**Kick-off: twin-magazine PCB unloader**

Electronics plants want one machine behind their inspection station that sorts finished boards into good and rejected, and stacks each kind in its own magazine. Today a person stands there all shift. We expect to build 60 a year and aim for a build cost of €20,000.

**What it handles**
- Boards from 80 × 50 to 330 × 250 mm, up to 2 kg, with components reaching 25 mm below. Only the outer 5 mm of the two long edges may rest on anything.
- The plants' own magazines: 355 × 320 × 563 mm, 50 slots at 10 mm pitch, up to 30 kg full.

**What it must do**
- Take a board every 12 s.
- Change a full magazine for an empty one within 30 s, unaided.
- Keep running for 8 minutes after that change before anyone must attend to the magazines.
- Never push a jammed board with more than 40 N.
- Let an operator reach a jammed board without tools.
- Run two shifts, 250 days a year, for ten years on its original guides.

**Where it stands**
- Board line 880 to 920 mm above the floor, with the SMEMA 14-pin signal connection to the machine upstream.
- At most 1,650 mm along the line and 1,750 mm across.
- At most 400 kg with two empty magazines, because of the goods lifts in older plants.
- 230 V single phase, 600 W in work; compressed air at 5 bar.
- A dry room, protected against static charge.

**Safety**
People hand magazines in and out while the machine runs. Moving parts must stop before a hand reaches them, with distances to ISO 13855 and gaps to ISO 13854.

Processes and suppliers are open.

## Design

## What the numbers ask for

At one board every 12 s, 50 slots fill in 10 minutes. If every board goes to one side, that magazine changes 96 times in 16 hours. The heavy load is the 30 kg magazine; the board weighs only 2 kg. So the board should travel sideways, and not the magazine.

## Where to sort, and where magazines wait

| Question | Chosen | Rejected, and why |
|---|---|---|
| Sorting | A shuttle carries the board to one of two lanes, 550 mm apart | Shifting both magazines with their lifts: 1,554 + 550 = 2,104 mm across, over 1,750 |
| Waiting magazines | Two decks per lane, one above the other | Both on one level: another 370 mm deck makes 1,457 mm into 1,827, over 1,650 |
| Structure | Folded sheet columns carry the hood | A welded frame of 60 × 60 × 3 tube: about 14 m at 5.2 kg/m adds some 73 kg, to about 423 kg |
| Finding a slot | Three-phase motor, slotted bar and optical fork | A servo on each lift: dearer, and only the stopping point matters |

The lifts stand in columns outside the lanes. Boards enter under a hood in front of them, and magazines leave at the back. Empties wait at 280 mm and full ones leave at 980 mm, because 280 is low for lifting 30 kg. So a magazine fills from the top slot down. The platform rises from 350 to 840 mm as it fills, so it starts near one deck and ends near the other. In the sheet above the cabinet, in front of the lifts, a photo sensor for each lane sees an empty reach its stop.

## A lift that meets a 10 mm slot

Magazine, platform, cage and carriage weigh an estimated 533 N. At 75 mm/s that is 40 W. A trapezoidal screw at 30 % efficiency would need 133 W; a 25 × 10 ball screw works with a 90 W motor. Through a 3:1 belt the motor gives 0.65 × 3 × 2π / 0.010 × 0.85 = 1,040 N. A ball screw runs back, so the motor has a 1 N m spring brake.

The load hangs 293 mm from the guide shafts, and the bushes are 125 mm apart: 533 × 293 / 125 / 2 = 625 N each. With boards in every slot, the worst lift travels 96 × 250 × 1.4 m = 34 km a year. A 35 mm bush, rated 1,670 N for 50 km, lasts (1,670 / 625)³ × 50 = 950 km. A 25 mm bush, rated 980 N, lasts 190 km: under four years of the tallest boards, which wear it like 54 km a year at full load.

Stiffness also asks for 35 mm. At its top slot a full magazine would move aside by about 0.43 mm, but that slot fills first, when lift and empty magazine weigh 239 + 54 = 293 N: 0.43 × 293 / 533 = 0.24 mm, an estimate to be tested, against 0.5 mm of room in the slot. With the 0.15 mm of play in the rails and the magazine's 0.2 mm in its guides that makes 0.59 mm, which is too much. The slots' flared mouths help the board in, but the guides on one side must be sprung, and those opposite set 0.2 mm closer, to take up the magazine's play; then 0.39 mm of that room is used. A 25 mm shaft bends (35 / 25)⁴ = 3.8 times as much, about 0.9 mm.

The bar has 73 windows at 10 mm. The lift creeps over the last one and stops on its edge, with the slot's floor 1.5 mm under the board line.

## Carrying and pushing the board

Belts carry 4 mm of each long edge. Their end idlers turn on 5 mm dowels that end 4 mm in; screw heads there would reach 8.5 mm in, only 8 mm under the board. The dowels are pressed into the bearings, which therefore have C3 clearance. The pulley rims end 4.8 mm in. One rail is fixed. A stepper and a Tr12 × 3 screw, which locks itself, set the other from 50 to 250 mm.

The shuttle runs on two 25 mm shafts. Its servo gives 3.6 N m / 15.9 mm = 226 N. About 20 kg at 2 m/s² needs 40 N.

The pusher rides on the shuttle, so one serves both lanes. Its stepper is limited to 24 N, 30 N at peak. A small air actuator swings the arm up behind the board. Lowered by 22°, the arm passes about 31 mm below the board.

Between the rails' end blocks and the magazine is a 13.5 mm gap. The guide strips run to the end of these blocks, so the board is still guided when it enters the slot.

## Handing over 30 kg

Platforms and decks are the same kind of short belt conveyor with a 24 V motor roller. Sliding 294 N at a friction of 0.25 takes 74 N; the roller gives 2.5 / 0.0258 = 97 N. On the lift, two 25 mm cylinders hold the magazine down with about 245 N each at 5 bar.

## Keeping hands out of the lift bay

A light curtain stands in the 48 mm gap between platforms and decks, from 150 to 1,030 mm. A safety scanner carries its plane up to 2,200 mm. The lift stands still during a handover, so neither needs muting. Safety edges guard the top of the hood's hinge beam, but not its underside, which a rising magazine passes. A sheet on each cage keeps its gap to the column smooth, at 26 mm.

## Sixty a year: no tooling

| Pieces | Material | Process, and what it asks |
|---|---|---|
| Base plate | S235, 12.7 mm | Laser, tapped; flat |
| Columns, caps, doors, hood, cabinet | DC01, 1.5 to 3 mm | Laser and bend; inside radius equals thickness |
| Lift, shuttle and rail plates | 6061-T6, 9.5 to 15.9 mm | Laser, then milled seats |
| Arms, blocks, clamps | 6061-T6 | Milling; open outlines |
| Beams, posts, rails | 6063-T6 | Sawn profile, drilled; the rails are milled to their section |
| Conveyor beds, count bars | Stainless 304 | Laser and bend; no coating to wear |
| Bearing housings | C45 | Turning; bore 47 H7 |
| Guide strips, pusher tip | Dissipative acetal | Milling |

Bought are screws, shafts, bushes, bearings, motors, rollers, cylinders and controls.

## Cables and hoses

Controls sit in a cabinet under the hood, in front of the columns; the 230 V drives hang in the vented columns. Energy chains of 48 mm radius, eight times a 6 mm cable, feed lifts and shuttle. The shuttle's chain dips through the hood floor into a trough. A relay board serves the SMEMA socket.

## Assembly and service

1. Feet, columns and cabinet go on the base.
2. Rails, width drive and pusher are built on the shuttle plate at a bench.
3. The hood frame with its shuttle is screwed to the columns.
4. Each lift goes in from above: foot plate with shafts, carriage with screw, head plate, motor.
5. Platforms, cages, decks and posts follow, then lid, caps, doors and the cabinet's cover.

The lid opens 70° on a gas spring. Each column has a door.

## Check against the brief

- **Board every 12 s:** 3.1 s in, 0.9 across, 0.3 finger, 1.6 push, 1.6 back: 7.5 s plus ramps. To be timed. During a magazine change the next board for that lane waits on the shuttle, and those behind it wait upstream; boards also wait while hands stop the lifts. Will the buyer allow that?
- **Change in 30 s:** 910 mm of lift travel takes 12 s, two handovers 8.4 s, clamping 1 s: about 22 s plus creep. To be timed.
- **8 minutes unattended:** met, 10 minutes, when boards use every slot. Missed with taller ones: every second slot gives 5 minutes, and 25 mm below the board takes every third slot, so 17 boards fill a magazine in 3.4 minutes. Will the buyer accept that?
- **Push under 40 N:** not shown. The pusher is set to 30 N at peak, but the edge belts run along and add their friction under 2 kg: from a coefficient of 0.51 the sum passes 40 N. The pusher's limit must come down; then to be tested.
- **Edge contact 5 mm:** met, 4 + 0.15 = 4.15 mm with side play.
- **Components 25 mm below:** met further in, where about 31 mm is free. Not shown at the edge: with 0.15 mm of side play the pulley rims reach 4.8 + 0.15 = 4.95 mm in from the board's edge, against 5, and the tolerance of ±0.2 mm on a pulley's width can use up the rest. The rims must be turned thinner.
- **Jam access without tools:** met, by the lid, which has a handle and no lock and opens 70°.
- **Ten years on the guides:** met by calculation for the lifts, 950 km against 340 when boards use every slot. A lift that takes only the tallest boards runs about 990 km, but half of it without a magazine, at 533 − 294 = 239 N. That half wears the bushes (239 / 533)³ = 9 % as much, so the whole counts as 495 × 1.09 = 540 km at full load. With 12 million boards the shuttle runs 6,600 km, met: a 980 N bush lasts that far at 192 N, and four share about 196 N. The pusher runs 9,600 km; its carriage lasts that far at 490 N, but the tilting load of the push has to be worked out, then tested.
- **Boards, magazines, line height, SMEMA, supply:** met: rails from 50 to 250 mm, 330 mm boards in a 355 mm magazine, cages for 320 × 563 mm, a 14-pin socket, inlets for 230 V and 5 bar; the feet raise the line by 40 mm, to 920.
- **Size:** met, 1,457 × 1,566 mm against 1,650 × 1,750; the new curtain and front cover make it about 1,500 long.
- **400 kg:** estimated at 350 kg, and about 366 with the sheets, plus the other covers and the brakes; to be weighed.
- **600 W:** not shown. The 24 V motors alone can take 13.8 A × 24 V = 331 W; the loads of each step must be added up, then measured.
- **Static charge:** the belts under boards and magazines are antistatic. Guide strips and pusher tip are of dissipative acetal and the lid's window is of dissipative acrylic, because the plain grades hold a charge; to be tested.
- **ISO 13855:** missed. The scanner needs 500 mm (1,600 × 0.215 s + 8 × (30 − 14) = 472 mm, but at least 500) and stands 22 mm from the platforms. The curtain is too near as well. One as tall as the opening must stand behind the decks, at least 2,000 × 0.215 s = 430 mm from the platforms, and replace the scanner; lifts then wait for hands. A lift may run on about 13 mm. The hood's front is open, so only the machine upstream keeps a hand from the moving shuttle. The front needs a cover with a board slot, and a docking switch.
- **ISO 13854:** missed in places. The bay has no roof, so a hand reaching over hood or column can touch a moving cage, and a rising magazine can catch fingers under the hinge beam, where no safety edge lies. The column gap is 24 mm at the guard's screw heads and 28 − 8 = 20 mm at those of the platform's rollers, against 25. Aluminium sheets, about 3 m² at 2 mm or 16 kg, must close bay and decks in front, beside and above; with the new curtain they keep hands out of this gap while a lift moves.
- **€20,000:** not costed. Three-phase lift motors, one shared pusher, one conveyor design and tool-free processes serve it.

Two weak spots must go. The lift's only brake sits behind its belt, so a torn belt lets the load down: the screw needs a second one, which overspeed also sets. Its mount and the overspeed signal have to be worked out. Fingers can still reach parts of the shuttle and lift belts: both need covers. Two smaller ones stay open: some short screws have no lock and need one; and a pusher hose runs close to a plate edge, which needs a protective strip.

## Hands and loads at risk

The model below lacks the new curtain, the sheets, the covers, the docking switch and the second brakes. They hold up its release. The sprung guides, thinner pulley rims, lower pusher limit, screw locks and hose strip are still to be added too.

design.py (build123d, millimetres) builds the pieces and their assembly, and ends with product, the parts list, where each made piece names the folder of its shop programs. Its other words: bodies: what moves as one, the first standing still; joins: how the copies of a body hold; joints: a tree, each at 0 in the pose drawn; stops: copies that meet at the end of a range; loops: pins that close a linkage; couples: gears, screws, belts and cables; cables: drawn only; order: each copy with the way it comes from, and how far; show: about six seconds of the product at work; yearly: how many are made in a year; spec: the ratings, loads, sizes and flows of such a product; drives: what moves each axis; tools: tool points with their payload; tolerances: datums, sizes and fits that matter, by piece. Part 1 of 6:

FILE: design.py
import math
from contextlib import contextmanager

from build123d import *


# Twin-magazine board unloader. Boards run along +x: a shuttle under the hood carries each one to
# its lane, a pusher slides it into the magazine, and the lift in that lane's column steps one slot.

X, Y, Z = Vector(1, 0, 0), Vector(0, 1, 0), Vector(0, 0, 1)
CUT, LOW = Mode.SUBTRACT, (Align.CENTER, Align.CENTER, Align.MIN)


def grid(xs, ys, zs):
    """A hole pattern: every x with every y and every z."""
    xs, ys, zs = [v if isinstance(v, (tuple, list)) else [v] for v in (xs, ys, zs)]
    return [Vector(x, y, z) for x in xs for y in ys for z in zs]


def pair(half, middle=0):
    return (middle - half, middle + half)


def ring(circle, count, z, start=45):
    return [Vector(circle / 2, 0, z).rotate(Axis.Z, start + 360 * k / count) for k in range(count)]


def shifted(points, by):
    return [Vector(p) + by for p in points]


# Stock and threads
SKIN, WALL, HEAVY = 1.52, 1.9, 3.04
T5, T6, T10, T13, T16, T19 = 4.76, 6.35, 9.53, 12.7, 15.88, 19.05
EDGE_BREAK, BROKEN_HOLE = 0.3, 40  # blanks too large to tumble are brushed: outline, openings and holes over this size
PLATE_CHAMFER = 0.5  # milled round both faces of base plate, hood brackets and lift arms
PITCH = {3: 0.5, 4: 0.7, 5: 0.8, 6: 1, 8: 1.25, 10: 1.5, 12: 1.75, 16: 2, 20: 2.5}
FREE = {3: 3.4, 4: 4.5, 5: 5.5, 6: 6.6, 8: 9, 10: 11}
WIDE = {4: 5.5, 5: 6.5, 6: 8, 8: 10}  # clearance holes across bends, and for setting
CAP_HEAD = {3: (5.5, 3, 2.5), 4: (7, 4, 3), 5: (8.5, 5, 4), 6: (10, 6, 5), 8: (13, 8, 6), 10: (16, 10, 8)}  # ISO 4762: diameter, height, key
BUTTON_HEAD = {3: (5.7, 1.65, 2), 4: (7.6, 2.2, 2.5), 5: (9.5, 2.75, 3), 6: (10.5, 3.3, 4)}  # ISO 7380
LOCK_NUT = {3: (5.5, 2.4, 4), 4: (7, 3.2, 5), 5: (8, 4.7, 6.2)}  # ISO 10511: flats, height of the hexagon, whole height
WASHER_T = {"Washer": 1.6, "Thick washer": 3}  # ISO 7089 M6 and M8; DIN 7349 bridges a profile's slot
DOWEL_D, DOWEL_L, DOWEL_IN = 5, 20, 12  # ISO 2338, and how deep it is pressed
CLINCH_HOLE, STANDOFF_D, GROMMET_HOLE, GLAND = 5.4, 4.2, 18, 20  # M4 clinch nut; M3 clinch standoff; small grommet; M20 x 1.5 gland
PROFILE, POST, CORE, POST_CORE = 30, 40, 6.8, 10.2
T_SLOT = [(4.1, 0), (4.1, 2.2), (8.25, 2.2), (8.25, 4.5), (4, 9)]  # slot 8: half width, depth
SLOT_LIP, CORE_THREAD, POST_THREAD = T_SLOT[1][1], 23, 58
SOCKET_H = 5  # keyed sockets on the motors
BARREL, SENSOR_T, SENSOR_PITCH = 12, 10, 25.4  # M12 x 1 barrel sensors; block sensors on two M3
INDUCTIVE_NOSE, INDUCTIVE_TAIL, OPTICAL_NOSE, OPTICAL_TAIL = 17, 18, 12, 30  # as set with their lock nuts
CHAIN_R, CHAIN_W, CHAIN_H, CHAIN_INSIDE, CHAIN_END_L = 48, 58, 15, (45, 10), 24  # energy chains: the radius is 8 diameters of a 6 mm cable
CHAIN_END_SCREWS = grid(pair(28), 0, 10)

# Line
BOARD_Z, LANE = 880, 275
MAGAZINE_L, MAGAZINE_W, MAGAZINE_H, MAGAZINE_PLATE_T = 355, 320, 563, 20
SLOTS, SLOT_PITCH, SLOT_H, FIRST_SLOT, SLOT_IN_USE = 50, 10, 5, 38.5, 44
SLOT_DROP = 1.5  # a slot's floor stops under the board line, so a lift may stand 1.5 high or 1.9 low
BOARD_L, BOARD_W, BOARD_T, BOARD_X = 250, 200, 1.6, -370
WIDTH_MIN, WIDTH_MAX = 50, 250

# Base
BASE_Z, BASE_FRONT, BASE_HALF, BASE_CORNER = 110, -148, 745, 50
BASE_TOP = BASE_Z + T13
FEET = grid((-105, 345), pair(680), BASE_Z)
FOOT_D, FOOT_H, FOOT_TOP, POST_FOOT_TOP = 84, 26, 168, 188

# Columns: x from the middle, y from the inner face, the door toward -y
COLUMN_W, COLUMN_D, COLUMN_H, BAY_HALF = 450, 282, 1250, 495
HALF = COLUMN_W / 2
SHELL_D, CHAMFER, SLOPE_RUN, SLOPE_DROP = 250, 20, 82, 65
SLOPE_L = math.hypot(SLOPE_RUN, SLOPE_DROP)
SLOPE = Plane((0, SLOPE_RUN / 2 - COLUMN_D, COLUMN_H - SLOPE_DROP / 2), X, (0, -SLOPE_DROP, SLOPE_RUN))
COLUMNS = [Pos(HALF, -BAY_HALF, 0), Pos(HALF, BAY_HALF, 0) * Rot(0, 0, 180)]
DOOR_LOW, DOOR_HIGH, DOOR_GAP = 112, 1058, 4
PULL_X, PULL_Z, PULL_W, PULL_H = -143, 694, 44, 120
LOCK_Z, LOCK_D, LOCK_FLATS = 596, 19, 16
DOOR_SWING = {"near": 180, "far": 115}  # the far door ends short of the base plate
VENT_X, VENT_Z, VENT_L, VENT_W, VENT_PITCH = 141, 198, 108, 6, 20
DOOR_HINGES = grid(HALF + 6, -SHELL_D, (300, 880))
SHELL_SCREWS = grid(pair(HALF - 15), (-125, -225), BASE_TOP + WALL)
CAP_SCREWS, CAP_TIES = grid(pair(150), 0, COLUMN_H - 15), grid(pair(195), -180, 0)
CABLE_WAY_Y, CABLE_WAY_Z = -85, 295
REAR_Y = -170  # the line of the sockets and drives on the rear walls
MAINS_AT, LINE_AT, AIR_AT, MAIN_SWITCH_AT = [Plane((-HALF, REAR_Y, z), -Y, -X) for z in (200, 260, 330, 850)]  # on the far column
LINE_HOLE, LINE_FLANGE_T, LINE_SCREWS = 24.5, 2.4, grid(pair(14.3), pair(14.3), 0)  # CPC shell size 17, as IPC-SMEMA-9851 asks
REGULATOR_AT = Plane((-HALF, -100, 420), -Y, -X)
DOOR_SWITCH_AT = Vector(14 - HALF, WALL - SHELL_D, LOCK_Z + 28.5)  # behind the jamb it sees the cam of a shut and locked door
CURTAIN_X, CURTAIN_Z, CURTAIN = 391, 590, (24, 880, 15)  # a light curtain parts the lifts from the decks
STRAP_AT, DOOR_EARTH_AT = Plane((HALF - WALL, -205, 450), -Y, -X), Plane((170, SKIN - COLUMN_D, 450), -X, Y)
COLUMN_EARTH_AT = {s: Plane((s * (HALF - WALL), -100, 200), s * Y, -s * X) for s in (-1, 1)}  # on the wall toward the hood
PANEL_HOLE = 22.5  # IEC 60947-5-1, D22
SCREEN_X, SCREEN_W, SCREEN_H, STOP_X = 12, 148, 84, 150
SCREEN_SCREWS = grid(pair(67), pair(25), 0)
LIGHT_AT, KEY_AT, FAR_STOP_AT = (140, -62, COLUMN_H), (160, -128, COLUMN_H), (185, -65, COLUMN_H)
LIGHT_D, POLE_D, POLE_H, LIGHT_BODY_H, TIER_H, TIER_RING = 56, 22, 297, 133, 78, 6
LIGHT_SCREWS = ring(56, 3, 4, 30)

# Lifts, in the columns' frames
LOWER_DECK, UPPER_DECK = 280, 980
LIFT_Z = BOARD_Z - SLOT_DROP - FIRST_SLOT - SLOT_PITCH * SLOT_IN_USE
LIFT_Y, GUIDE_D, GUIDE_X, GUIDE_L, GUIDE_SEAT = -65, 35, 130, 970, 8
FOOT_PLATE_TOP = BASE_TOP + T16
HEAD_Z = FOOT_PLATE_TOP + GUIDE_L - 2 * GUIDE_SEAT
HEAD_TOP = HEAD_Z + T16
HEAD_GAP, CLEAT_SCREW = 10, Vector(0, 24, HEAVY)  # the head plate hangs clear of the walls, in slotted cleats
CLEATS = ([Plane((s * (HALF - WALL), y, HEAD_TOP), s * Y, Z) for s in (-1, 1) for y in (-58, -213)]
          + [Plane((x, -WALL, HEAD_TOP), -X, Z) for x in pair(185) + pair(75)])
CLEAT_WALL_SCREW = Vector(0, -WALL, -T16 / 2)
BUSH_H, BUSH_PITCH, BUSH_BODY = 26, (54, 50), (76, 67, 42, 51.5, 40)  # SC25UU: width, length, shoulder, height, bush
LIFT_BUSH_H, LIFT_BUSH_PITCH, LIFT_BUSH_BODY = 34, (70, 60), (90, 80, 54, 68, 52)  # SC35UU
CARRIAGE_BACK = LIFT_Y + BUSH_H
CARRIAGE_FACE, CARRIAGE_HALF, CARRIAGE_Z = CARRIAGE_BACK + T16, 176, (-117, 88)
GUIDES = grid(pair(GUIDE_X), CARRIAGE_BACK - LIFT_BUSH_H, 0)
FOOT_PLATE_HALF, FOOT_SCREWS = 45, grid(pair(95), pair(32, LIFT_Y), 0)
FOOT_DOWELS = [Vector(-60, LIFT_Y - 32), Vector(120, LIFT_Y - FOOT_PLATE_HALF - DOWEL_D / 2)]  # the foot plate turns on the first until its edge meets the second
BUSHES = grid(pair(GUIDE_X), CARRIAGE_BACK, (-77, 48))  # from here on, z from the platform's belts
BUSH_SCREWS = [b + p for b in BUSHES for p in grid(pair(LIFT_BUSH_PITCH[0] / 2), T16, pair(LIFT_BUSH_PITCH[1] / 2))]
NUT_BLOCK_H, BALL_NUT_D = 40, 40
NUT_BLOCK_SCREWS = grid(pair(32), CARRIAGE_FACE, pair(10))
BALL_NUT_SCREWS = ring(51, 4, 0)
ARM_X, ARM_DEPTH, ARM_SCREW_Z, ARM_DOWEL_Z = 70, 60, (-102, -62, -22), -82
COUNT_X, FORK_Z, COUNT_WINDOWS = 190, -12, 73
COUNT_Z = (LOWER_DECK + UPPER_DECK) / 2 + FORK_Z - SLOT_PITCH / 4  # the bar's middle; a window's upper edge marks each slot and each deck
COUNT_SCREWS = grid(COUNT_X + 14, -WALL - SKIN, (-330, 0, 330))
FORK_SCREWS = grid(158, CARRIAGE_BACK - 12, pair(5))
FLAG_X, FLAG_Z, OVERRUN = 32, (-105, 75), 4  # steel screw heads stand at the level switches at each deck, and reach the overtravel switches past it
LIFT_FLAGS = grid(pair(FLAG_X), CARRIAGE_FACE, FLAG_Z)
LIFT_LIMITS = grid(-FLAG_X, -WALL, (LOWER_DECK + FLAG_Z[0], UPPER_DECK + FLAG_Z[1]))
LIFT_OVERTRAVELS = [at + (2 * FLAG_X, 0, s * (OVERRUN + CAP_HEAD[8][0] / 2)) for at, s in zip(LIFT_LIMITS, (-1, 1))]
CLIP_REACH, CLIP_T, CLIP_R = 11, 2.4, 4.2
CLIP_AT, TIE_FLATS, TIE_L = Vector(105, CARRIAGE_BACK, FORK_Z + CLIP_REACH), 12.7, COLUMN_H - WALL - HEAD_TOP
BUFFER_X, BUFFER_H = 70, 15
LIFT_RANGE = [FOOT_PLATE_TOP + BUFFER_H - CARRIAGE_Z[0] - LIFT_Z, HEAD_Z - BUFFER_H - CARRIAGE_Z[1] - LIFT_Z]
ARM_CABLE_Z, HEAD_CABLE_WAY = 6, 150
LIFT_CHAIN_X, LIFT_CHAIN_Y, CHAIN_ARM_Z, CHAIN_WALL_Z = 69, -148, -54, 580  # the moving leg; its end on the carriage; the fixed end
CHAIN_ARM_X, CHAIN_ARM_SCREWS = LIFT_CHAIN_X - CHAIN_H / 2, grid((26, 44), CARRIAGE_BACK - HEAVY, 0)
CHAIN_WALL_AT = {s: Plane((s * (HALF - WALL), LIFT_CHAIN_Y, CHAIN_WALL_Z), -s * Y, -s * X) for s in (-1, 1)}
CHAIN_STAND, CHAIN_STAND_NUTS = HALF - WALL - LIFT_CHAIN_X - 2 * CHAIN_R - CHAIN_H / 2, grid(pair(20), 40, HEAVY)
HOUSING_D, HOUSING_H, SPIGOT_D, SPIGOT_H = 76, 24, 56, 8
THRUST_BEARING, FOOT_BEARING = (20, 30, 47, 28), (20, 27.5, 42, 12)  # bore, inner ring, outside, width
HOUSING_SCREWS = ring(65, 4, 0)
BEARING_TOP = HEAD_TOP + HOUSING_H
LIFT_BELT_Z, LIFT_CENTRES, LIFT_TEETH, LIFT_LEAD = BEARING_TOP + 22, 120.8, (20, 60), 10
BRIDGE_H = 27
BRIDGE_SCREWS = grid(pair(76), pair(30), HEAVY)
LIFT_MOTOR_SCREWS = ring(104, 4, 0)

# Magazine conveyors: origin in the middle, on the belts
FEED_L, DECK_L, FEED_HALF, BEAM_H, ROLLER_D, ROLLER_X = 360, 370, 162, 60, 50, 152
FEED_BELT_T, FEED_BELT_W, FEED_BELT_Y = 1.5, 25, 137.5
ROLLER_Z = -FEED_BELT_T - ROLLER_D / 2
BEAM_Y, BEAM_LOW, BEAM_TOP = FEED_HALF + PROFILE / 2, ROLLER_Z - BEAM_H / 2, ROLLER_Z + BEAM_H / 2
BED_SCREW_X, BEAM_CORE_Z = 85, 15
STUB_FLATS, STUB_BORE_L, TORQUE_SCREW_X = 11, 18, 15  # a motor roller's hollow hexagon stub
PLATFORM_X, DECK_X, CROSS_BAR_X = 187, 600, 424
PLATFORM_BOLTS = pair(ARM_X, HALF - PLATFORM_X)
DECK_END = DECK_X + DECK_L / 2
DECK_HALF = LANE + FEED_HALF + PROFILE
DECK_END_SCREWS = grid(HEAVY, pair(BEAM_Y, -LANE) + pair(BEAM_Y, LANE), pair(BEAM_CORE_Z, ROLLER_Z))
DECK_POST_SCREW_Z, SILL_H, DECK_GUIDE_SCREW_X = (-44, -14), 6, pair(145)
DECK_SENSOR_AT = Vector(95, 80, -FEED_BELT_T - WALL)
DECK_CABLE_X, DECK_CABLE_Z = 432, ROLLER_Z
MAGAZINE_RUN, STOP_SCREW_X = DECK_END - PLATFORM_X - MAGAZINE_L / 2, (-168, -138)
GUIDE_SCREW_X, CENTRING_Y = (138, 168), MAGAZINE_W / 2 + 0.2 - BEAM_Y

# Rear posts and clamp cages
POST_X, POST_Y, POST_LOW, POST_TOP = DECK_END - POST / 2, DECK_HALF + 9 + POST / 2, 135, 1040
CAGE_X, CAGE_H = 60, 665
CYLINDER_Y, CYLINDER_L, CYLINDER_NOSE = 90, 64, 6
CYLINDER_SCREWS = grid(pair(13), pair(13), 0)
CLAMP_STROKE = BEAM_TOP + CAGE_H - CYLINDER_L - CYLINDER_NOSE - T13 - MAGAZINE_H
CAGE_GUARD_Z = (150, BEAM_TOP + CAGE_H - 0.5)  # it reaches below the column's top at any height of the lift
CAGE_GUARD_SCREWS = grid(pair(CAGE_X), BEAM_Y + PROFILE / 2, (CAGE_GUARD_Z[0] + 50, CAGE_GUARD_Z[1] - 50))

# Safety scanner: its field carries the light curtain's plane on upward, to 2200 over the floor
SCANNER_W, SCANNER_BODY_H, SCANNER_H, SCANNER_HEAD_D = 80, 36, 80, 70
SCANNER_AT = Plane((CROSS_BAR_X + PROFILE / 2, 0, CURTAIN_Z + CURTAIN[1] / 2 + SCANNER_W / 2 + 5), -Y, -X)  # between the lanes, over the top beam
SCANNER_SCREWS, SCANNER_THREAD, SCANNER_SOCKET = grid(pair(28), pair(28), 0), 12, Vector(0, -SCANNER_W / 2, 28)
SCANNER_STAND_SCREWS = grid(SCANNER_AT.origin.X, pair(25), UPPER_DECK + BEAM_LOW - PROFILE / 2)

# Lower body
CABINET_D, CABINET_HALF, CABINET_TOP = 141.5, 628, 497
CABINET_SCREWS = grid((-100, -35), pair(CABINET_HALF - 15), BASE_TOP + WALL)
COVER_SCREWS = grid(-CABINET_D - SKIN, pair(CABINET_HALF - 14), 310) + grid(-CABINET_D - SKIN, pair(300), CABINET_TOP - 14)
COVER_PEGS = grid(17 - CABINET_D, (-400, 0, 400), BASE_TOP)  # screw heads that hold the cover's lower edge
FAN_AT, FAN_SCREWS = Plane((-68, -CABINET_HALF, 403), X, -Y), grid(pair(52.5), pair(52.5), 0)
CONDUIT_AT = Vector(-28, -573, CABINET_TOP)
MOTOR_WAY_AT, CABINET_EARTH_AT = Vector(-75, -480, CABINET_TOP), Plane((-85, -380, CABINET_TOP - WALL), -Y, -Z)
COVER_EARTH_AT = Plane((-CABINET_D, -330, 440), -Z, X)
GUARD_TOP, GUARD_RIM, GUARD_SCREWS = 815, 20, grid(-WALL, pair(505), (530, 790))
JUNCTION_AT, JUNCTION = Plane((-WALL, -340, 595), Z, -X), (100, 140, 55)

# Back plate: x toward the near column, y up, z out of the plate
PANEL = Plane((-WALL, 0, 0), -Y, -X)
PANEL_FOOT_SCREWS = grid(15, (-400, 0, 400), BASE_TOP + WALL)
PANEL_TOP_SCREWS = grid(-15, pair(250), CABINET_TOP)
DIN_Y, DIN_SPAN, DRIVE_ROW, DUCT_HALF, DUCT_W, DUCT_D = 395, pair(460), 194, 470, 40, 80
DIN_SCREWS, DUCT_SCREWS = grid((-450, 5, 450), DIN_Y, 1), grid((-400, 0, 400), CABLE_WAY_Z, 2)
DIN_UNITS = {  # places, width, height, depth
    "Breaker": ((-420,), 36, 85, 70), "Contactor": ((-360, -300), 45, 80, 85), "Motor supply": ((-220,), 86, 120, 125),
    "Power supply": ((-120,), 63, 120, 113), "Fuse module": ((-60, -20), 27, 90, 100), "Safety relay": ((40,), 45, 100, 115),
    "PLC": ((160,), 175, 90, 85), "PLC extension": ((280,), 60, 90, 85), "Terminal row": ((380,), 100, 55, 45)}
PLATE_UNITS = {
    "Stepper driver": ((420, 360, 300, 240), 34, 110, 76), "Roller controller": ((120,), 90, 110, 45),
    "Valve manifold": ((-260,), 100, 80, 55), "Mains filter": ((-400,), 50, 85, 45)}
WALL_UNITS = {  # the 230 V drives hang in the vented columns, and the regulator outside; heights, width, height, depth
    "Inverter": ((600,), 60, 125, 110), "Servo drive": ((820,), 42, 125, 120), "Air regulator": ((), 50, 120, 55)}
COLUMN_DRIVES = {-1: ("Inverter", "Servo drive"), 1: ("Inverter",)}
EARTH_AT = Vector(-140, DRIVE_ROW, 0)
RELAY_BOARD_AT, RELAY_BOARD, RELAY_BOARD_HOLES, STANDOFF_H = (-40, DRIVE_ROW, 0), (100, 70), grid(pair(45), pair(30), 0), 12 - WALL

# Hood
HOOD_L, HOOD_HALF, HOOD_TOP, FLOOR_Z, HOOD_RIM = 630, 535, 1045, 680, 25
HOOD_KNEE, HOOD_ROOT_Z, NEAR_TIP_Z = -157, 515, 612
LID_LOW, LID_BACK, LID_OPEN = HOOD_TOP - PROFILE, -PROFILE - 3, 70
WINDOW_X, WINDOW_L, WINDOW_W, WINDOW_R, WINDOW_T = -340, 410, 790, 50, 4
WINDOW_STUDS = grid(pair(WINDOW_L / 2 + 12, WINDOW_X), (-330, 0, 330), HOOD_TOP)
HANDLE_X, HANDLE_PITCH = -598, 96
LID_AXIS, LID_HINGE_Y = Vector(-PROFILE - 1.5, 0, HOOD_TOP + 6), (-410, 0, 410)
HINGE_BEAM_L = 2 * HOOD_HALF - 4
LEAF_T, LEAF_HOLE_X, LEAF_HOLE_Y = 6, 16.5, 20
LID_NUTS = grid(LID_AXIS.X - LEAF_HOLE_X, [v for y in LID_HINGE_Y for v in pair(LEAF_HOLE_Y, y)], HOOD_TOP - WALL)
HINGE_BEAM_SCREWS = grid(WALL, pair(515), HOOD_TOP - PROFILE / 2)
SENSOR_PLATE_HALF, SENSOR_PLATE_ASIDE, SENSOR_PLATE_H = 90, 70, 52  # the height is over its safety edge
SENSOR_PLATE_Y, SENSOR_PLATE_SCREWS = pair(LANE, SENSOR_PLATE_ASIDE), grid(HEAVY, (-240, *pair(30)), -PROFILE / 2)
SAFETY_EDGE_L, SAFETY_EDGE_FOOT, SAFETY_EDGE_BULB = 2 * SENSOR_PLATE_HALF, (9, 10), (16, 20)  # width and height of each
SAFETY_EDGES = [Vector(HEAVY / 2, -SAFETY_EDGE_L - 1, 12), Vector(HEAVY / 2, 0, SENSOR_PLATE_H - SAFETY_EDGE_BULB[1])]  # two on each plate span a magazine's mouth
GAP_X, GAP_SENSOR_Z, GAP_TILT = 5, 985, 14  # a beam slants down through the gap between rails and magazine
GAP_SENSOR_AT = Vector(GAP_X - (GAP_SENSOR_Z - BOARD_Z) * math.tan(math.radians(GAP_TILT)), 0, GAP_SENSOR_Z)
GAP_ALONG, GAP_SCREWS = X.rotate(Axis.Y, -GAP_TILT), grid(-PROFILE / 2, (14, 36), LID_LOW - WALL)
BRACKET_OUT = HOOD_HALF - SKIN  # from here to the shuttle
BRACKET_IN = BRACKET_OUT - T19
BRACKET_SCREW_Z, BRACKET_DOWEL_Z = (560, 690, 880, 985), 735
HORN_X, HORN_W, BRACKET_TOP = -330, 50, 1010  # the near bracket's horn carries the gas spring and the lid switch
SIDE_STUDS = {s: [(-570, 725), (-130, 560), (-45, 760), (-42, 940)] + [(HORN_X, 955)] * (s < 0) for s in (-1, 1)}
LID_TUBE, LID_TUBE_WALL, LID_TUBE_X, LID_TUBE_HALF = 19.05, 1.5, -75, 524
FLOOR_SCREW_X, FLOOR_SCREW_Z = (-410, -240, -60), 662
SPRING_Y = 8 - BRACKET_IN
SPRING_FOOT, SPRING_EYE = Vector(HORN_X, SPRING_Y, 872), Vector(-150, SPRING_Y, 1024)
SPRING_L = (SPRING_EYE - SPRING_FOOT).length
SPRING_STROKE = (LID_AXIS + (SPRING_EYE - LID_AXIS).rotate(Axis.Y, LID_OPEN) - SPRING_FOOT).length - SPRING_L
LUG_X, LUG_LOW = (SPRING_EYE.X - 25, LID_TUBE_X - LID_TUBE / 2), SPRING_EYE.Z - 10
LID_SWITCH_AT = Vector(HORN_X, -BRACKET_IN, LUG_LOW - 12)
TRACK_D, TRACK_X, TRACK_Z, TRACK_SEAT, SHUTTLE_BUFFER_X = 25, (-490, -160), 712, 5, -240
SHUTTLE_BELT_X, SHUTTLE_BELT_Z, SERVO_Y, RETURN_Y = -350, 708, -465, 400
SERVO_SCREWS, SERVO_SOCKETS = ring(52, 4, 0), grid(30, 0, (-90, -115))
SHUTTLE_SWITCHES = grid(-325, (-295, 15, 325), FLOOR_Z)  # limit, home, limit; a limit switch trips between its lane and the buffer
NIP_GUARDS, NIP_GUARD_SCREWS = grid(SHUTTLE_BELT_X, (SERVO_Y, RETURN_Y), FLOOR_Z), grid(0, pair(36), 0)
NIP_GUARD_NUTS = [guard + p for guard in NIP_GUARDS for p in NIP_GUARD_SCREWS]
FLOOR_TOP, TRACK_SINK = FLOOR_Z + HEAVY, (15, 8.5)
CHAIN_X, CHAIN_BEND_Y, TROUGH_Y, TROUGH_HALF = -541, -270, (-472, -96), 36  # the shuttle's chain dips through the floor into a trough
TROUGH_Z = TRACK_Z + BUSH_H - CHAIN_H - 2 * CHAIN_R
TROUGH_STUDS, TROUGH_END_AT = grid(pair(TROUGH_HALF + 14, CHAIN_X), (-450, -284, -118), FLOOR_TOP), Plane((CHAIN_X, -116, TROUGH_Z))
SWITCH_WAY, LID_WAY, TOP_WAY = Vector(-395, -490, FLOOR_TOP), *grid(-32, pair(480), FLOOR_TOP)
FLOOR_GROMMETS = [SWITCH_WAY, LID_WAY, TOP_WAY]
FLOOR_EARTH_AT, LID_EARTH_AT = Plane((-190, -450, FLOOR_Z), -Y, -Z), Plane((-200, -470, HOOD_TOP - WALL), -Y, -Z)

# Shuttle: y from the board's edge on the fixed rail
FIXED_EDGE = -112
GAP_SENSOR_Y = pair(LANE, FIXED_EDGE + 30)
TOP_SENSORS = [Vector(0, FIXED_EDGE - 6 - SENSOR_PLATE_ASIDE, -41), Vector(0, -50, -55)]  # on their plate: they see a magazine's fixed wall, and its base at the stop
EMPTY_SENSORS = grid(-WALL, pair(LANE, FIXED_EDGE - 6), 525)  # in the lift guard: they see an empty's fixed wall at the stop, at the lower deck
TABLE_Z = TRACK_Z + BUSH_H
TABLE_TOP, TABLE_X, TABLE_NEAR, END_CHEEK_Y = TABLE_Z + T10, (-610, -75), -109, 322
SHUTTLE_RANGE = [BUFFER_H - BRACKET_IN - FIXED_EDGE - TABLE_NEAR, BRACKET_IN - BUFFER_H - FIXED_EDGE - END_CHEEK_Y - T10]
TABLE_BUSHES = grid(TRACK_X, (65, 280), TABLE_Z)
TABLE_BUSH_SCREWS = [b + p for b in TABLE_BUSHES for p in grid(pair(BUSH_PITCH[0] / 2), pair(BUSH_PITCH[1] / 2), T10)]
CHEEK_X, CHEEK_TOP, CHEEK_SCREW_X = (-620, -60), 878, (-500, -400, -250, -100)
RAIL_X, RAIL_L, RAIL_OUT, RAIL_IN, RAIL_LOW, END_BLOCK_L = -327, 586, -20, -4, 838, 30
RAIL_TOP, STRIP_T, EDGE_SUPPORT = BOARD_Z + 0.3, 4, 4  # SMEMA edge support
BOARD_PLAY = 0.15  # between a board and each guide strip
RAIL_SCREW_X, RAIL_SCREW_Z, STRIP_SCREW_X, END_SCREW_Z = (-243, -90, 90, 243), 866, (-270, -135, 0, 135, 270), (845, 857)
RAIL_MID = (RAIL_OUT + RAIL_IN) / 2
PULLEY_R, EDGE_BELT_T, EDGE_BELT_W = 11.2, 1, 6
EDGE_BELT_Y = EDGE_SUPPORT - EDGE_BELT_W / 2
END_IDLER_X, END_IDLER_Z = 16, BOARD_Z - EDGE_BELT_T - PULLEY_R
BELT_MOTOR_X, BELT_MOTOR_Z, SNUB_X, SNUB_Z = -570, 819, 26, END_IDLER_Z - 2 * PULLEY_R - EDGE_BELT_T
IDLER_BEARING, SCREW_BEARING = (5, 8.6, 16, 5), (8, 12.5, 22, 7)
NEMA17, NEMA23 = grid(pair(15.5), pair(15.5), 0), grid(pair(23.57), pair(23.57), 0)
WIDTH_Z, WIDTH_GUIDE_X, WIDTH_SCREW_X, WIDTH_SEAT, WIDTH_LEAD = 777, (-480, -150), -325, 4, 3
JOURNAL_D, JOURNAL_L, JOURNAL_FLOAT = 7.99, 10, 0.5  # the width screw's tail, 8 g6, floats each way in its bearing; the motor locates the screw
CIRCLIP_T, CIRCLIP_GROOVE, CIRCLIP_SLOT = 0.8, 7.6, 0.9  # DIN 471, 8 x 0.8
CIRCLIP_BACK, CIRCLIP_LUG, CIRCLIP_GAP, CIRCLIP_HOLE = 1.5, (2.4, 3.2), 1.8, 1.2
CIRCLIP_AT = SCREW_BEARING[3] + JOURNAL_FLOAT  # from the end cheek's inner face
OVAL_BODY, OVAL_SCREWS = 21, grid(pair(16), 0, 6)
TOW_Y, TOW_L, TOW_LOW, JAW_T = SHUTTLE_SWITCHES[1].Y - FIXED_EDGE, 60, 699, T6
COVER_END, SHUTTLE_COVER_SCREWS = -270, grid((-500, -300), TABLE_NEAR - SKIN, TABLE_Z + T10 / 2)
PILLAR_H, PILLARS = 38, grid((-430, -270, -110), 10, TABLE_TOP)
PUSH_BEAM_Z = TABLE_TOP + PILLAR_H
PUSH_BEAM_TOP = PUSH_BEAM_Z + T6
PUSH_RAIL_X, PUSH_RAIL_Y, PUSH_RAIL_L = -290, 32, 450
PUSH_RAIL_SCREWS = grid([-187.5 + 75 * k for k in range(6)], 0, 3.5)
PUSH_HOME, PUSH_STROKE, PUSH_MOTOR_X, PUSH_IDLER_X, PUSH_BELT_Y, PUSH_BELT_Z, PUSH_BELT_T = -490, 400, -45, -535, 2, 808.5, 0.63
PUSH_RANGE, SLIDE_HALF = [-5, PUSH_STROKE + 5], 24
PUSH_STOPS = [Vector(PUSH_HOME + end + s * (SLIDE_HALF + CAP_HEAD[5][0] / 2), PUSH_RAIL_Y, PUSH_BEAM_TOP) for end, s in zip(PUSH_RANGE, (-1, 1))]
PUSH_BLOCK_Z = PUSH_BEAM_TOP + 13  # MGN12C
PUSH_BLOCK_SIDE = PUSH_BELT_Y + PULLEY_R + PUSH_BELT_T - PUSH_RAIL_Y
PUSH_BLOCK_SCREWS, ACTUATOR_SCREWS, PUSH_JAW_SCREWS = grid(pair(7.5), pair(10), 0), grid(pair(18), 4, T16), grid(pair(16), 0, 11.5)
PIVOT_Z, FINGER_SWING, FINGER_REACH, ARM_Y = T16 + 12, 22, 105, -14
BOARD_RUN = PUSH_HOME + PUSH_STROKE + FINGER_REACH - BOARD_X
FINGER_SCREWS = grid((FINGER_REACH - 17, FINGER_REACH - 8), 0, 43)
PUSH_SWITCHES, EXIT_SENSOR = grid((-505, -80), 10.5, PUSH_BEAM_Z), Vector(-32, 37, PUSH_BEAM_Z)
ENTRY_SENSOR, WIDTH_SWITCH = Vector(-600, 30, TABLE_Z), Vector(-410, WIDTH_MAX - RAIL_OUT + T10 / 2, TABLE_Z)
HUB_AT, HUB, CHEEK_CABLE_WAY = Plane((-330, 36, TABLE_TOP), Y, Z), (24, 100, 16), (-579, 772)
OVAL_L, COLLAR_W, SCREW_SEAT, TABLE_END_AT = 24, 6, SCREW_BEARING[2] - 0.01, Plane((CHAIN_X, -6, TABLE_Z), X, -Z)
RAIL_GLAND, RAIL_GLAND_H, RAIL_GLAND_X = 12, 20, -525  # M12 x 1.5; the moving rail's cable rolls between this gland and a clip on the plate
RAIL_CLIP_AT = Vector(-593, 190, TABLE_TOP)
ENCODER_L, HOSE_Y, HOSE_SHELF = 20, (53, 58), (-310, -60)
ELBOWS = [Vector(x, y - PUSH_RAIL_Y, PIVOT_Z - 1) for x, y in zip((6, -6), HOSE_Y)]

# Turned pieces: outlines as (radius, z)
RIM_R, RIM_HALF, TREAD_HALF, STEPPER_SHAFT = PULLEY_R + 0.6, 3.8, 3.2, 5  # the rims stay within the outer 5 of a board
RIM = [(RIM_R, -RIM_HALF), (RIM_R, -TREAD_HALF), (PULLEY_R, -TREAD_HALF), (PULLEY_R, TREAD_HALF), (RIM_R, TREAD_HALF), (RIM_R, RIM_HALF)]
IDLER_SEAT, IDLER_HALF = IDLER_BEARING[2] / 2 - 0.005, IDLER_BEARING[3] / 2  # the bearing is pressed lightly against a shoulder
IDLER_BORE = [(IDLER_SEAT + 0.4, RIM_HALF), (IDLER_SEAT, RIM_HALF - 0.4), (IDLER_SEAT, -IDLER_HALF), (6.5, -IDLER_HALF)]
DRIVE_HUB = [(7.5, 19), (8, 18.5), (8, RIM_HALF)]
SPACER_D, SPACER_BORE, SPACER_H, PILLAR_D = 8, 5.2, EDGE_BELT_Y - RAIL_IN - IDLER_HALF, 18
IDLER_POST_H = PUSH_BELT_Z - PUSH_BEAM_TOP - IDLER_HALF
IDLER_POST = [(SPACER_D / 2, IDLER_POST_H), (SPACER_D / 2, IDLER_POST_H - 3), (7, IDLER_POST_H - 3), (7, 0)]
SPIGOT_R, THRUST_R, THRUST_FLOOR = SPIGOT_D / 2 - 0.02, THRUST_BEARING[2] / 2, HOUSING_H - THRUST_BEARING[3]
HOUSING_SPIGOT = [(SPIGOT_R - 0.5, -SPIGOT_H), (SPIGOT_R, 0.5 - SPIGOT_H), (SPIGOT_R, 0)]
HOUSING_BORE = [(THRUST_R + 0.5, HOUSING_H), (THRUST_R, HOUSING_H - 0.5), (THRUST_R, THRUST_FLOOR), (20, THRUST_FLOOR), (20, -SPIGOT_H)]


def htd_radius(teeth):
    """Radius over the teeth of an HTD 5M pulley."""
    return teeth * 5 / (2 * math.pi) - 0.57


HTD_BELT_T = 1.74
TOW_GRIP, TOW_GROOVE, TOW_GROOVES = 1.55, (3.175, 2.2), range(-25, 26, 5)  # HTD 5M: squeezed back; width and depth of a groove; places
PUSH_GRIP, PUSH_GROOVE, PUSH_GROOVES = 0.5, (1.191, 0.8), range(-18, 19, 2)  # GT2
TOW_REBATE, PUSH_REBATE = SHUTTLE_BELT_Z + 8, PUSH_BELT_Z - PUSH_BLOCK_Z + 3.4
TOW_X = SHUTTLE_BELT_X + htd_radius(20) + HTD_BELT_T


# Features

def slab(xs, ys, zs, mode=Mode.ADD):
    with Locations((min(xs), min(ys), min(zs))):
        Box(*[abs(a - b) for a, b in (xs, ys, zs)], align=Align.MIN, mode=mode)


def bosses(d, points, way, length, mode=Mode.ADD):
    with Locations(*[Plane(p, z_dir=way) for p in points]):
        Cylinder(d / 2, length, align=LOW, mode=mode)


def disc(d, low, high, mode=Mode.ADD):
    bosses(d, [(0, 0, low)], Z, high - low, mode)


def drilled(d, points, way, depth):
    bosses(d, points, way, depth, CUT)


def tapped(m, points, way, depth):
    """Blind threads, drilled three pitches deeper."""
    core, deep = round(m - PITCH[m] + 0.01, 1), depth + 3 * PITCH[m]
    drilled(m, points, way, depth)
    drilled(core, points, way, deep)
    with Locations(*[Plane(p, z_dir=way) for p in shifted(points, way * deep)]):
        Cone(core / 2, 0, 0.3 * core, align=LOW, mode=CUT)


def dowel_holes(points, way):
    """Blind, reamed, with the drill's point."""
    drilled(DOWEL_D, points, way, DOWEL_IN + 2)
    with Locations(*[Plane(p, z_dir=way) for p in shifted(points, way * (DOWEL_IN + 2))]):
        Cone(DOWEL_D / 2, 0, 0.3 * DOWEL_D, align=LOW, mode=CUT)


def prism(plane, corners, amount, mode=Mode.ADD):
    """Extrudes an outline along the plane's normal; a third number rounds that corner."""
    with BuildSketch(plane) as outline:
        with BuildLine():
            Polyline(*[c[:2] for c in corners], close=True)
        make_face()
        for x, y, radius in [c for c in corners if len(c) == 3]:
            fillet(outline.vertices().sort_by_distance((x, y, 0))[0], radius)
    extrude(outline.sketch, amount, dir=plane.z_dir, mode=mode)


def pad(plane, xs, ys, radius, amount, mode=Mode.ADD):
    """Extrudes a rectangle with round corners."""
    with BuildSketch(plane) as outline:
        with Locations((sum(xs) / 2, sum(ys) / 2)):
            RectangleRounded(abs(xs[1] - xs[0]), abs(ys[1] - ys[0]), radius)
    extrude(outline.sketch, amount, dir=plane.z_dir, mode=mode)


def slots(plane, middles, length, width, depth, turn=0):
    with BuildSketch(plane) as outline:
        with Locations(*[tuple(m)[:2] for m in middles]):
            SlotOverall(length, width, rotation=turn)
    extrude(outline.sketch, depth, dir=plane.z_dir, mode=CUT)


def hexagon(flats, low, high, mode=Mode.ADD):
    with BuildSketch(Plane.XY.offset(low)) as outline:
        RegularPolygon(flats / 2, 6, major_radius=False)
    extrude(outline.sketch, high - low, mode=mode)


def turned(*corners):
    """Revolves an outline of (radius, z) about z."""
    with BuildSketch(Plane.XZ) as outline:
        with BuildLine():
            Polyline(*corners, close=True)
        make_face()
    revolve(outline.sketch, Axis.Z)


def at_x(x):
    """Sketch in (y, z), extrude toward +x."""
    return Plane.YZ.offset(x)


def at_y(y):
    """Sketch in (x, z), extrude toward -y."""
    return Plane.XZ.offset(-y)


def at_z(z):
    return Plane.XY.offset(z)


def folded(plane, line, t, length):
    """Sheet along a line of corners, its thickness to the left, each bend at an inside radius of t."""
    line = [Vector(p) for p in line]
    ways = [(b - a).normalized() for a, b in zip(line, line[1:])]
    right, left = [], []
    for p, before, after in zip(line, ways[:1] + ways, ways + ways[-1:]):
        q = p + Z.cross(before + after) * (t / (1 + before.dot(after)))
        turn = before.cross(after).Z
        radii = [(), ()] if abs(turn) < 1e-6 else [(2 * t,), (t,)] if turn > 0 else [(t,), (2 * t,)]
        right.append((p.X, p.Y, *radii[0]))
        left.append((q.X, q.Y, *radii[1]))
    prism(plane, right + left[::-1], length)


def flange(corner, back, out, length, leg, t, relief=True):
    """A square flange at the middle of an outside corner; back runs into the wall that carries it."""
    plane = Plane(corner, back, back.cross(out))
    if relief:
        prism(plane.offset(-length / 2 - t), [(-1, 0), (2.5 * t, 0), (2.5 * t, t), (-1, t)], length + 2 * t, CUT)
    folded(plane.offset(-length / 2), [(0, leg), (0, 0), (3 * t, 0)], t, length)


def break_edges(sheet, t, size, holes_over=BROKEN_HOLE):
    """Chamfers the cut edges on both faces of a sheet or plate of thickness t; a size of 0 leaves it as cut."""
    if not size:
        return
    normals = {}
    for face in sheet.faces().filter_by(GeomType.CONE, reverse=True):
        for edge in face.edges():
            normals.setdefault(edge, []).append(face.normal_at(edge @ 0.5))
    square = [edge for edge, sides in normals.items() if sides[0].dot(sides[-1]) < 0.5]
    chamfer([edge for edge in square if (2 * edge.radius > holes_over if edge.is_closed else abs(edge.length - t) > 0.001)], size)


def slotted_section(w, h, across, along):
    """Outline of a slot 8 profile, with slots at these places on its w and h faces."""
    corners = []
    for k, (half, out, middles) in enumerate([(w / 2, h / 2, across), (h / 2, w / 2, along)] * 2):
        side = [(1.5 - half, -out)]
        for m in middles:
            side += [(m - a, d - out) for a, d in T_SLOT] + [(m + a, d - out) for a, d in T_SLOT[::-1]]
        corners += [tuple(Vector(p).rotate(Axis.Z, 90 * k))[:2] for p in side + [(half - 1.5, -out)]]
    return corners


SECTION_30 = slotted_section(PROFILE, PROFILE, [0], [0])
SECTION_40 = slotted_section(POST, POST, [0], [0])
SECTION_60 = slotted_section(PROFILE, BEAM_H, [0], pair(BEAM_CORE_Z))  # catalogue profile 30 x 60, slot 8
VOID_60 = [(s * u, s * v) for s in (1, -1) for u, v in ((4.6, -9.4), (9.6, -4.6), (12.8, -4.6), (12.8, 4.6), (9.6, 4.6), (4.6, 9.4))]
LEDGE_TOP = BOARD_Z - EDGE_BELT_T
RAIL_GROOVE = [(0, 852), (3, 852), (3, 859), (0, 859)]  # along both faces: depth, height
RAIL_SECTION = [(RAIL_OUT, RAIL_LOW), (RAIL_IN, RAIL_LOW), *[(RAIL_IN - d, z) for d, z in RAIL_GROOVE], (RAIL_IN, LEDGE_TOP - 7),
                (EDGE_SUPPORT, LEDGE_TOP - 4), (EDGE_SUPPORT, LEDGE_TOP), (RAIL_IN, LEDGE_TOP), (RAIL_IN, RAIL_TOP), (RAIL_OUT, RAIL_TOP),
                *[(RAIL_OUT + d, z) for d, z in RAIL_GROOVE[::-1]]]


def sensor_screws(middle, along):
    return [Vector(middle) + along * k for k in pair(SENSOR_PITCH / 2)]


def box_screws(sizes):
    return grid(0, pair(sizes[1] / 2 + 6), 2)


def laid(plane, points):
    return [plane.from_local_coords(Vector(p)) for p in points]


def carried(place, points):
    return [(place * Pos(p)).position for p in points]


def hoodward(hood_side, z):
    """Turns a piece that is drawn on a column's +x side over to the side toward the hood."""
    return Pos(0, 0, z) * Rot(0, 90 - 90 * hood_side, 0)


def curtain_seat(hood_side):
    return Plane((hood_side * (HALF - CURTAIN_X), 0, CURTAIN_Z), -X, Y)


def drive_seat(name, hood_side):
    return Plane((hood_side * (WALL - HALF), REAR_Y, WALL_UNITS[name][0][0]), hood_side * Y, hood_side * X)


def stud_heads(seat, sizes):
    """Behind the wall, under the two ears of a unit."""
    return laid(seat.offset(-2 - WALL), box_screws(sizes))


def wall_seats(hood_side):
    """What stands on studs on a column's walls, as (piece, seat, sizes)."""
    seats = [("Curtain sender" if hood_side < 0 else "Curtain receiver", curtain_seat(hood_side), CURTAIN)]
    seats += [(name, drive_seat(name, hood_side), WALL_UNITS[name][1:]) for name in COLUMN_DRIVES[hood_side]]
    return seats + [("Air regulator", REGULATOR_AT, WALL_UNITS["Air regulator"][1:])] * (hood_side > 0)


# Base and columns

def make_base_plate(edge=PLATE_CHAMFER):
    with BuildPart() as plate:
        prism(at_z(BASE_Z), [(BASE_FRONT, BASE_CORNER - BASE_HALF, 10), (BASE_FRONT + BASE_CORNER, -BASE_HALF, 10), (COLUMN_W, -BASE_HALF, 3),
                             (COLUMN_W, BASE_HALF, 3), (BASE_FRONT + BASE_CORNER, BASE_HALF, 10), (BASE_FRONT, BASE_HALF - BASE_CORNER, 10)], T13)
        for s in (-1, 1):  # an opening under each lift
            pad(at_z(BASE_Z), (50, 360), (s * 50, s * 440), 30, T13, CUT)
        drilled(16, FEET, Z, T13)
        drilled(6, CABINET_SCREWS + PANEL_FOOT_SCREWS + COVER_PEGS, -Z, WALL + T13)
        for column in COLUMNS:
            drilled(6, carried(column, SHELL_SCREWS), -Z, WALL + T13)
            for d, points in ((6, FOOT_SCREWS), (DOWEL_D, FOOT_DOWELS), (20, GUIDES)):  # the last clear the heads of the shafts' screws
                drilled(d, carried(column, shifted(points, Z * BASE_Z)), Z, T13)
        break_edges(plate, T13, edge, holes_over=0)
    return plate.part


def under_slope(y):
    """Height of an edge that lies just under the cap's slope."""
    return COLUMN_H - SLOPE_DROP + (y + COLUMN_D) * SLOPE_DROP / SLOPE_RUN - (WALL + 0.2) * SLOPE_L / SLOPE_RUN


def guard_nuts(hood_side):
    return [Vector(hood_side * (HALF - WALL), BAY_HALF - p.Y, p.Z) for p in GUARD_SCREWS if p.Y > 0]

def column_shell(hood_side, edge):
    top, nose = COLUMN_H - WALL, CHAMFER - COLUMN_D + SKIN * math.sqrt(0.5)
    knee = SLOPE_RUN - COLUMN_D + (top - under_slope(SLOPE_RUN - COLUMN_D)) * SLOPE_RUN / SLOPE_DROP
    with BuildPart() as shell:
        folded(at_z(BASE_TOP), [(HALF, nose), (HALF, 0), (-HALF, 0), (-HALF, nose)], WALL, top - BASE_TOP)
        prism(at_x(-HALF), [(knee, top), (nose, top), (nose, under_slope(nose))], COLUMN_W, CUT)
        slab(pair(HALF), (nose, -SHELL_D), (BASE_TOP, DOOR_HIGH + DOOR_GAP), CUT)
        for s in (-1, 1):
            flange((s * HALF, -SHELL_D, LOCK_Z), Y, -s * X, 860, 20, WALL)  # door jamb
            flange((s * HALF, -175, BASE_TOP), Z, -s * X, 130, 27, WALL)
            pad(at_y(0), pair(13, s * ARM_X), (135, 1010), 8, WALL, CUT)  # way of a lift arm
        drilled(WIDE[6], SHELL_SCREWS, -Z, WALL)
        for cleat in CLEATS:
            drilled(WIDE[5], laid(cleat, [CLEAT_WALL_SCREW]), cleat.y_dir, WALL)
        drilled(WIDE[4], CAP_SCREWS, -Y, WALL)
        drilled(4, carried(hoodward(hood_side, COUNT_Z), COUNT_SCREWS), Y, WALL + SKIN)
        drilled(3, [p for limit in LIFT_LIMITS + LIFT_OVERTRAVELS for p in sensor_screws(limit, X)], Y, WALL)
        drilled(3, sensor_screws(DOOR_SWITCH_AT, Z), -Y, WALL)
        for _, seat, sizes in wall_seats(hood_side):
            drilled(4, stud_heads(seat, sizes), seat.z_dir, WALL)
        bar_x = hood_side * (HALF - CROSS_BAR_X)
        for deck in (LOWER_DECK, UPPER_DECK):  # cross bar and deck cable
            drilled(WIDE[8], [(bar_x, 0, deck + BEAM_LOW - PROFILE / 2)], -Y, WALL)
            drilled(GROMMET_HOLE, [(hood_side * (HALF - DECK_CABLE_X), 0, deck + DECK_CABLE_Z)], -Y, WALL)
        bracket_y = BAY_HALF - BRACKET_IN - T19 / 2
        drilled(WIDE[8], grid(hood_side * HALF, bracket_y, BRACKET_SCREW_Z), -hood_side * X, WALL)
        slots(at_x(hood_side * HALF), [(bracket_y, BRACKET_DOWEL_Z)], 8, DOWEL_D + 0.2, -hood_side * WALL)  # sets the hood's height
        drilled(WIDE[6], [(hood_side * HALF, BAY_HALF - HINGE_BEAM_SCREWS[1].Y, HINGE_BEAM_SCREWS[1].Z)], -hood_side * X, WALL)
        drilled(CLINCH_HOLE, guard_nuts(hood_side), hood_side * X, WALL)
        drilled(4, laid(CHAIN_WALL_AT[hood_side], CHAIN_STAND_NUTS), hood_side * X, HEAVY + WALL)
        for earth in (COLUMN_EARTH_AT[hood_side], STRAP_AT):
            drilled(5, [earth.origin], -earth.z_dir, WALL)
        drilled(64, [(hood_side * HALF, CABLE_WAY_Y, CABLE_WAY_Z)], -hood_side * X, WALL)
        if hood_side > 0:
            drilled(PANEL_HOLE, [seat.origin for seat in (MAINS_AT, AIR_AT, MAIN_SWITCH_AT)], X, WALL)
            drilled(LINE_HOLE, [LINE_AT.origin], X, WALL)
            drilled(FREE[3], laid(LINE_AT, LINE_SCREWS), X, WALL)
        break_edges(shell, WALL, edge)
    return shell.part


def make_near_column(edge=EDGE_BREAK):
    return column_shell(-1, edge)


def make_far_column(edge=EDGE_BREAK):
    return column_shell(1, edge)


FRONT_LINE = [(-HALF, CHAMFER - COLUMN_D), (CHAMFER - HALF, -COLUMN_D), (HALF - CHAMFER, -COLUMN_D), (HALF, CHAMFER - COLUMN_D)]


def make_fascia(edge=EDGE_BREAK):
    low, top, wing = DOOR_HIGH + DOOR_GAP, under_slope(-COLUMN_D), CHAMFER * math.sqrt(2)
    with BuildPart() as fascia:
        folded(at_z(low), FRONT_LINE, SKIN, top - low)
        for s in (-1, 1):  # the chamfers rise to meet the slope
            along = Vector(s, 1, 0).normalized()
            gable = Plane((s * (HALF - CHAMFER), -COLUMN_D, 0), along, along.cross(Z))
            prism(gable, [(2, top), (wing, top), (wing, under_slope(CHAMFER - COLUMN_D))], -s * SKIN)
        break_edges(fascia, SKIN, edge)
    return fascia.part


def cap_blank():
    with BuildPart() as cap:
        folded(at_x(-HALF), [(0, COLUMN_H), (SLOPE_RUN - COLUMN_D, COLUMN_H), (-COLUMN_D, COLUMN_H - SLOPE_DROP)], WALL, COLUMN_W)
        edge = -SLOPE_L / 2
        for s in (-1, 1):
            prism(SLOPE, [(s * HALF, edge), (s * (HALF - CHAMFER), edge), (s * HALF, edge + CHAMFER * SLOPE_L / SLOPE_RUN)], -WALL, CUT)
        slab(pair(200 + WALL), (0, -WALL), (COLUMN_H - WALL, COLUMN_H), CUT)
        flange((0, -WALL, COLUMN_H), -Y, -Z, 400, 25, WALL)
        drilled(CLINCH_HOLE, CAP_SCREWS, -Y, 2 * WALL)
        drilled(5, shifted(CAP_TIES, Z * COLUMN_H), -Z, WALL)
    return cap.part


def make_cap_tie():  # holds the cap's front down on the head plate
    with BuildPart() as tie:
        hexagon(TIE_FLATS, 0, TIE_L)
        tapped(6, [(0, 0, 0)], Z, 12)
        tapped(5, [(0, 0, TIE_L)], -Z, 12)
    return tie.part


def make_near_cap(edge=EDGE_BREAK):
    with BuildPart() as cap:
        add(cap_blank())
        pad(SLOPE, pair(60, SCREEN_X), pair(35), 2, -WALL, CUT)
        drilled(FREE[4], laid(SLOPE, shifted(SCREEN_SCREWS, X * SCREEN_X)), -SLOPE.z_dir, WALL)
        drilled(PANEL_HOLE, laid(SLOPE, [X * STOP_X]), -SLOPE.z_dir, WALL)
        drilled(PANEL_HOLE, [KEY_AT], -Z, WALL)
        drilled(20, [LIGHT_AT], -Z, WALL)
        drilled(CLINCH_HOLE, shifted(LIGHT_SCREWS, LIGHT_AT), -Z, 10)
        break_edges(cap, WALL, edge)
    return cap.part


def make_far_cap(edge=EDGE_BREAK):
    with BuildPart() as cap:
        add(cap_blank())
        drilled(PANEL_HOLE, [FAR_STOP_AT], -Z, WALL)
        break_edges(cap, WALL, edge)
    return cap.part


def make_door(edge=EDGE_BREAK):
    back, face = -SHELL_D - 0.5, at_y(-COLUMN_D)
    with BuildPart() as door:
        folded(at_z(DOOR_LOW), [(-HALF, back), *FRONT_LINE, (HALF, back)], SKIN, DOOR_HIGH - DOOR_LOW)
        slots(face, grid(pair(VENT_X), [VENT_Z + VENT_PITCH * k for k in range(-2, 3)], 0), VENT_L, VENT_W, -SKIN)
        slab(pair(PULL_W / 2 - 4, PULL_X), (-COLUMN_D, SKIN - COLUMN_D), pair(PULL_H / 2 - 4, PULL_Z), CUT)
        with BuildSketch(face), Locations((PULL_X, LOCK_Z)):  # double-D hole of a 19 mm cam lock
            Circle(LOCK_D / 2 + 0.15)
            Rectangle(LOCK_FLATS + 0.3, 2 * LOCK_D, mode=Mode.INTERSECT)
        extrude(amount=-SKIN, mode=CUT)
        drilled(5, [DOOR_EARTH_AT.origin], -Y, SKIN)
        break_edges(door, SKIN, edge)
    return door.part


# Lower body

def make_cabinet_shell(edge=EDGE_BREAK):
    with BuildPart() as shell:
        folded(at_x(-CABINET_D), [(CABINET_HALF, BASE_TOP), (CABINET_HALF, CABINET_TOP), (-CABINET_HALF, CABINET_TOP), (-CABINET_HALF, BASE_TOP)], WALL, CABINET_D - 0.5)
        flange((-CABINET_D, 0, CABINET_TOP), X, -Z, 2 * CABINET_HALF - 80, 24, WALL)
        for s in (-1, 1):
            flange((-CABINET_D, s * CABINET_HALF, 300), X, -s * Y, 310, 24, WALL)
            flange((-68, s * CABINET_HALF, BASE_TOP), Z, -s * Y, 110, 27, WALL)
        drilled(CLINCH_HOLE, COVER_SCREWS, X, SKIN + WALL)
        drilled(WIDE[6], CABINET_SCREWS, -Z, WALL)
        drilled(WIDE[4], PANEL_TOP_SCREWS, -Z, WALL)
        drilled(32, [CONDUIT_AT], -Z, WALL)
        drilled(64, [MOTOR_WAY_AT], -Z, WALL)
        drilled(5, [CABINET_EARTH_AT.origin], Z, WALL)
        drilled(114, [FAN_AT.origin], Y, WALL)
        drilled(FREE[4], laid(FAN_AT, FAN_SCREWS), Y, WALL)
        slots(at_y(CABINET_HALF), grid(FAN_AT.origin.X, [180 + 20 * k for k in range(14)], 0), 90, 6, WALL)  # air outlet
        break_edges(shell, WALL, edge)
    return shell.part


def make_cabinet_cover(edge=EDGE_BREAK):
    with BuildPart() as cover:
        pad(at_x(-CABINET_D), pair(CABINET_HALF), (BASE_TOP, CABINET_TOP), 3, -SKIN)
        flange((-CABINET_D - SKIN, 0, BASE_TOP), Z, X, 2 * CABINET_HALF - 80, 32, SKIN)  # drops over the pegs
        slots(at_z(BASE_TOP), COVER_PEGS, 16, 11, SKIN, 90)
        drilled(WIDE[4], COVER_SCREWS, X, SKIN)
        drilled(5, [COVER_EARTH_AT.origin], -X, SKIN)
        break_edges(cover, SKIN, edge)
    return cover.part


def unit_seats(name):
    return [p + (x, DRIVE_ROW, 0) for x in PLATE_UNITS[name][0] for p in box_screws(PLATE_UNITS[name][1:])]


PANEL_STUDS = [Vector(p.X, p.Y, -WALL) for p in DIN_SCREWS + DUCT_SCREWS + [seat for name in PLATE_UNITS for seat in unit_seats(name)]]


def make_back_plate():  # flush studs keep its back smooth for the lifts
    top = CABINET_TOP - WALL
    with BuildPart() as plate:
        folded(at_y(BAY_HALF - 1), [(27, BASE_TOP + WALL), (0, BASE_TOP + WALL), (0, top), (-27, top)], WALL, 2 * BAY_HALF - 2)
        drilled(WIDE[6], PANEL_FOOT_SCREWS, -Z, WALL)
        drilled(CLINCH_HOLE, PANEL_TOP_SCREWS, -Z, 2 * WALL)
        drilled(4, laid(PANEL, PANEL_STUDS), -X, WALL)
        drilled(STANDOFF_D, laid(PANEL, shifted(RELAY_BOARD_HOLES, RELAY_BOARD_AT)), X, WALL)
        drilled(5, laid(PANEL, [EARTH_AT]), X, WALL)
    return plate.part


def make_lift_guard(edge=EDGE_BREAK):  # two rims, folded away from the lifts, keep it straight and out of their way
    half, low = BRACKET_IN - 1, CABINET_TOP + 3
    with BuildPart() as guard:
        folded(at_y(half), [(-GUARD_RIM, low), (0, low), (0, GUARD_TOP), (-GUARD_RIM, GUARD_TOP)], WALL, 2 * half)
        drilled(WIDE[4], GUARD_SCREWS, X, WALL)
        drilled(4, laid(JUNCTION_AT, box_screws(JUNCTION)), X, 5)
        drilled(14, EMPTY_SENSORS, X, WALL)  # the sensors look through at the magazine
        drilled(3, [p for at in EMPTY_SENSORS for p in sensor_screws(at, Y)], X, WALL)
        break_edges(guard, WALL, edge)
    return guard.part
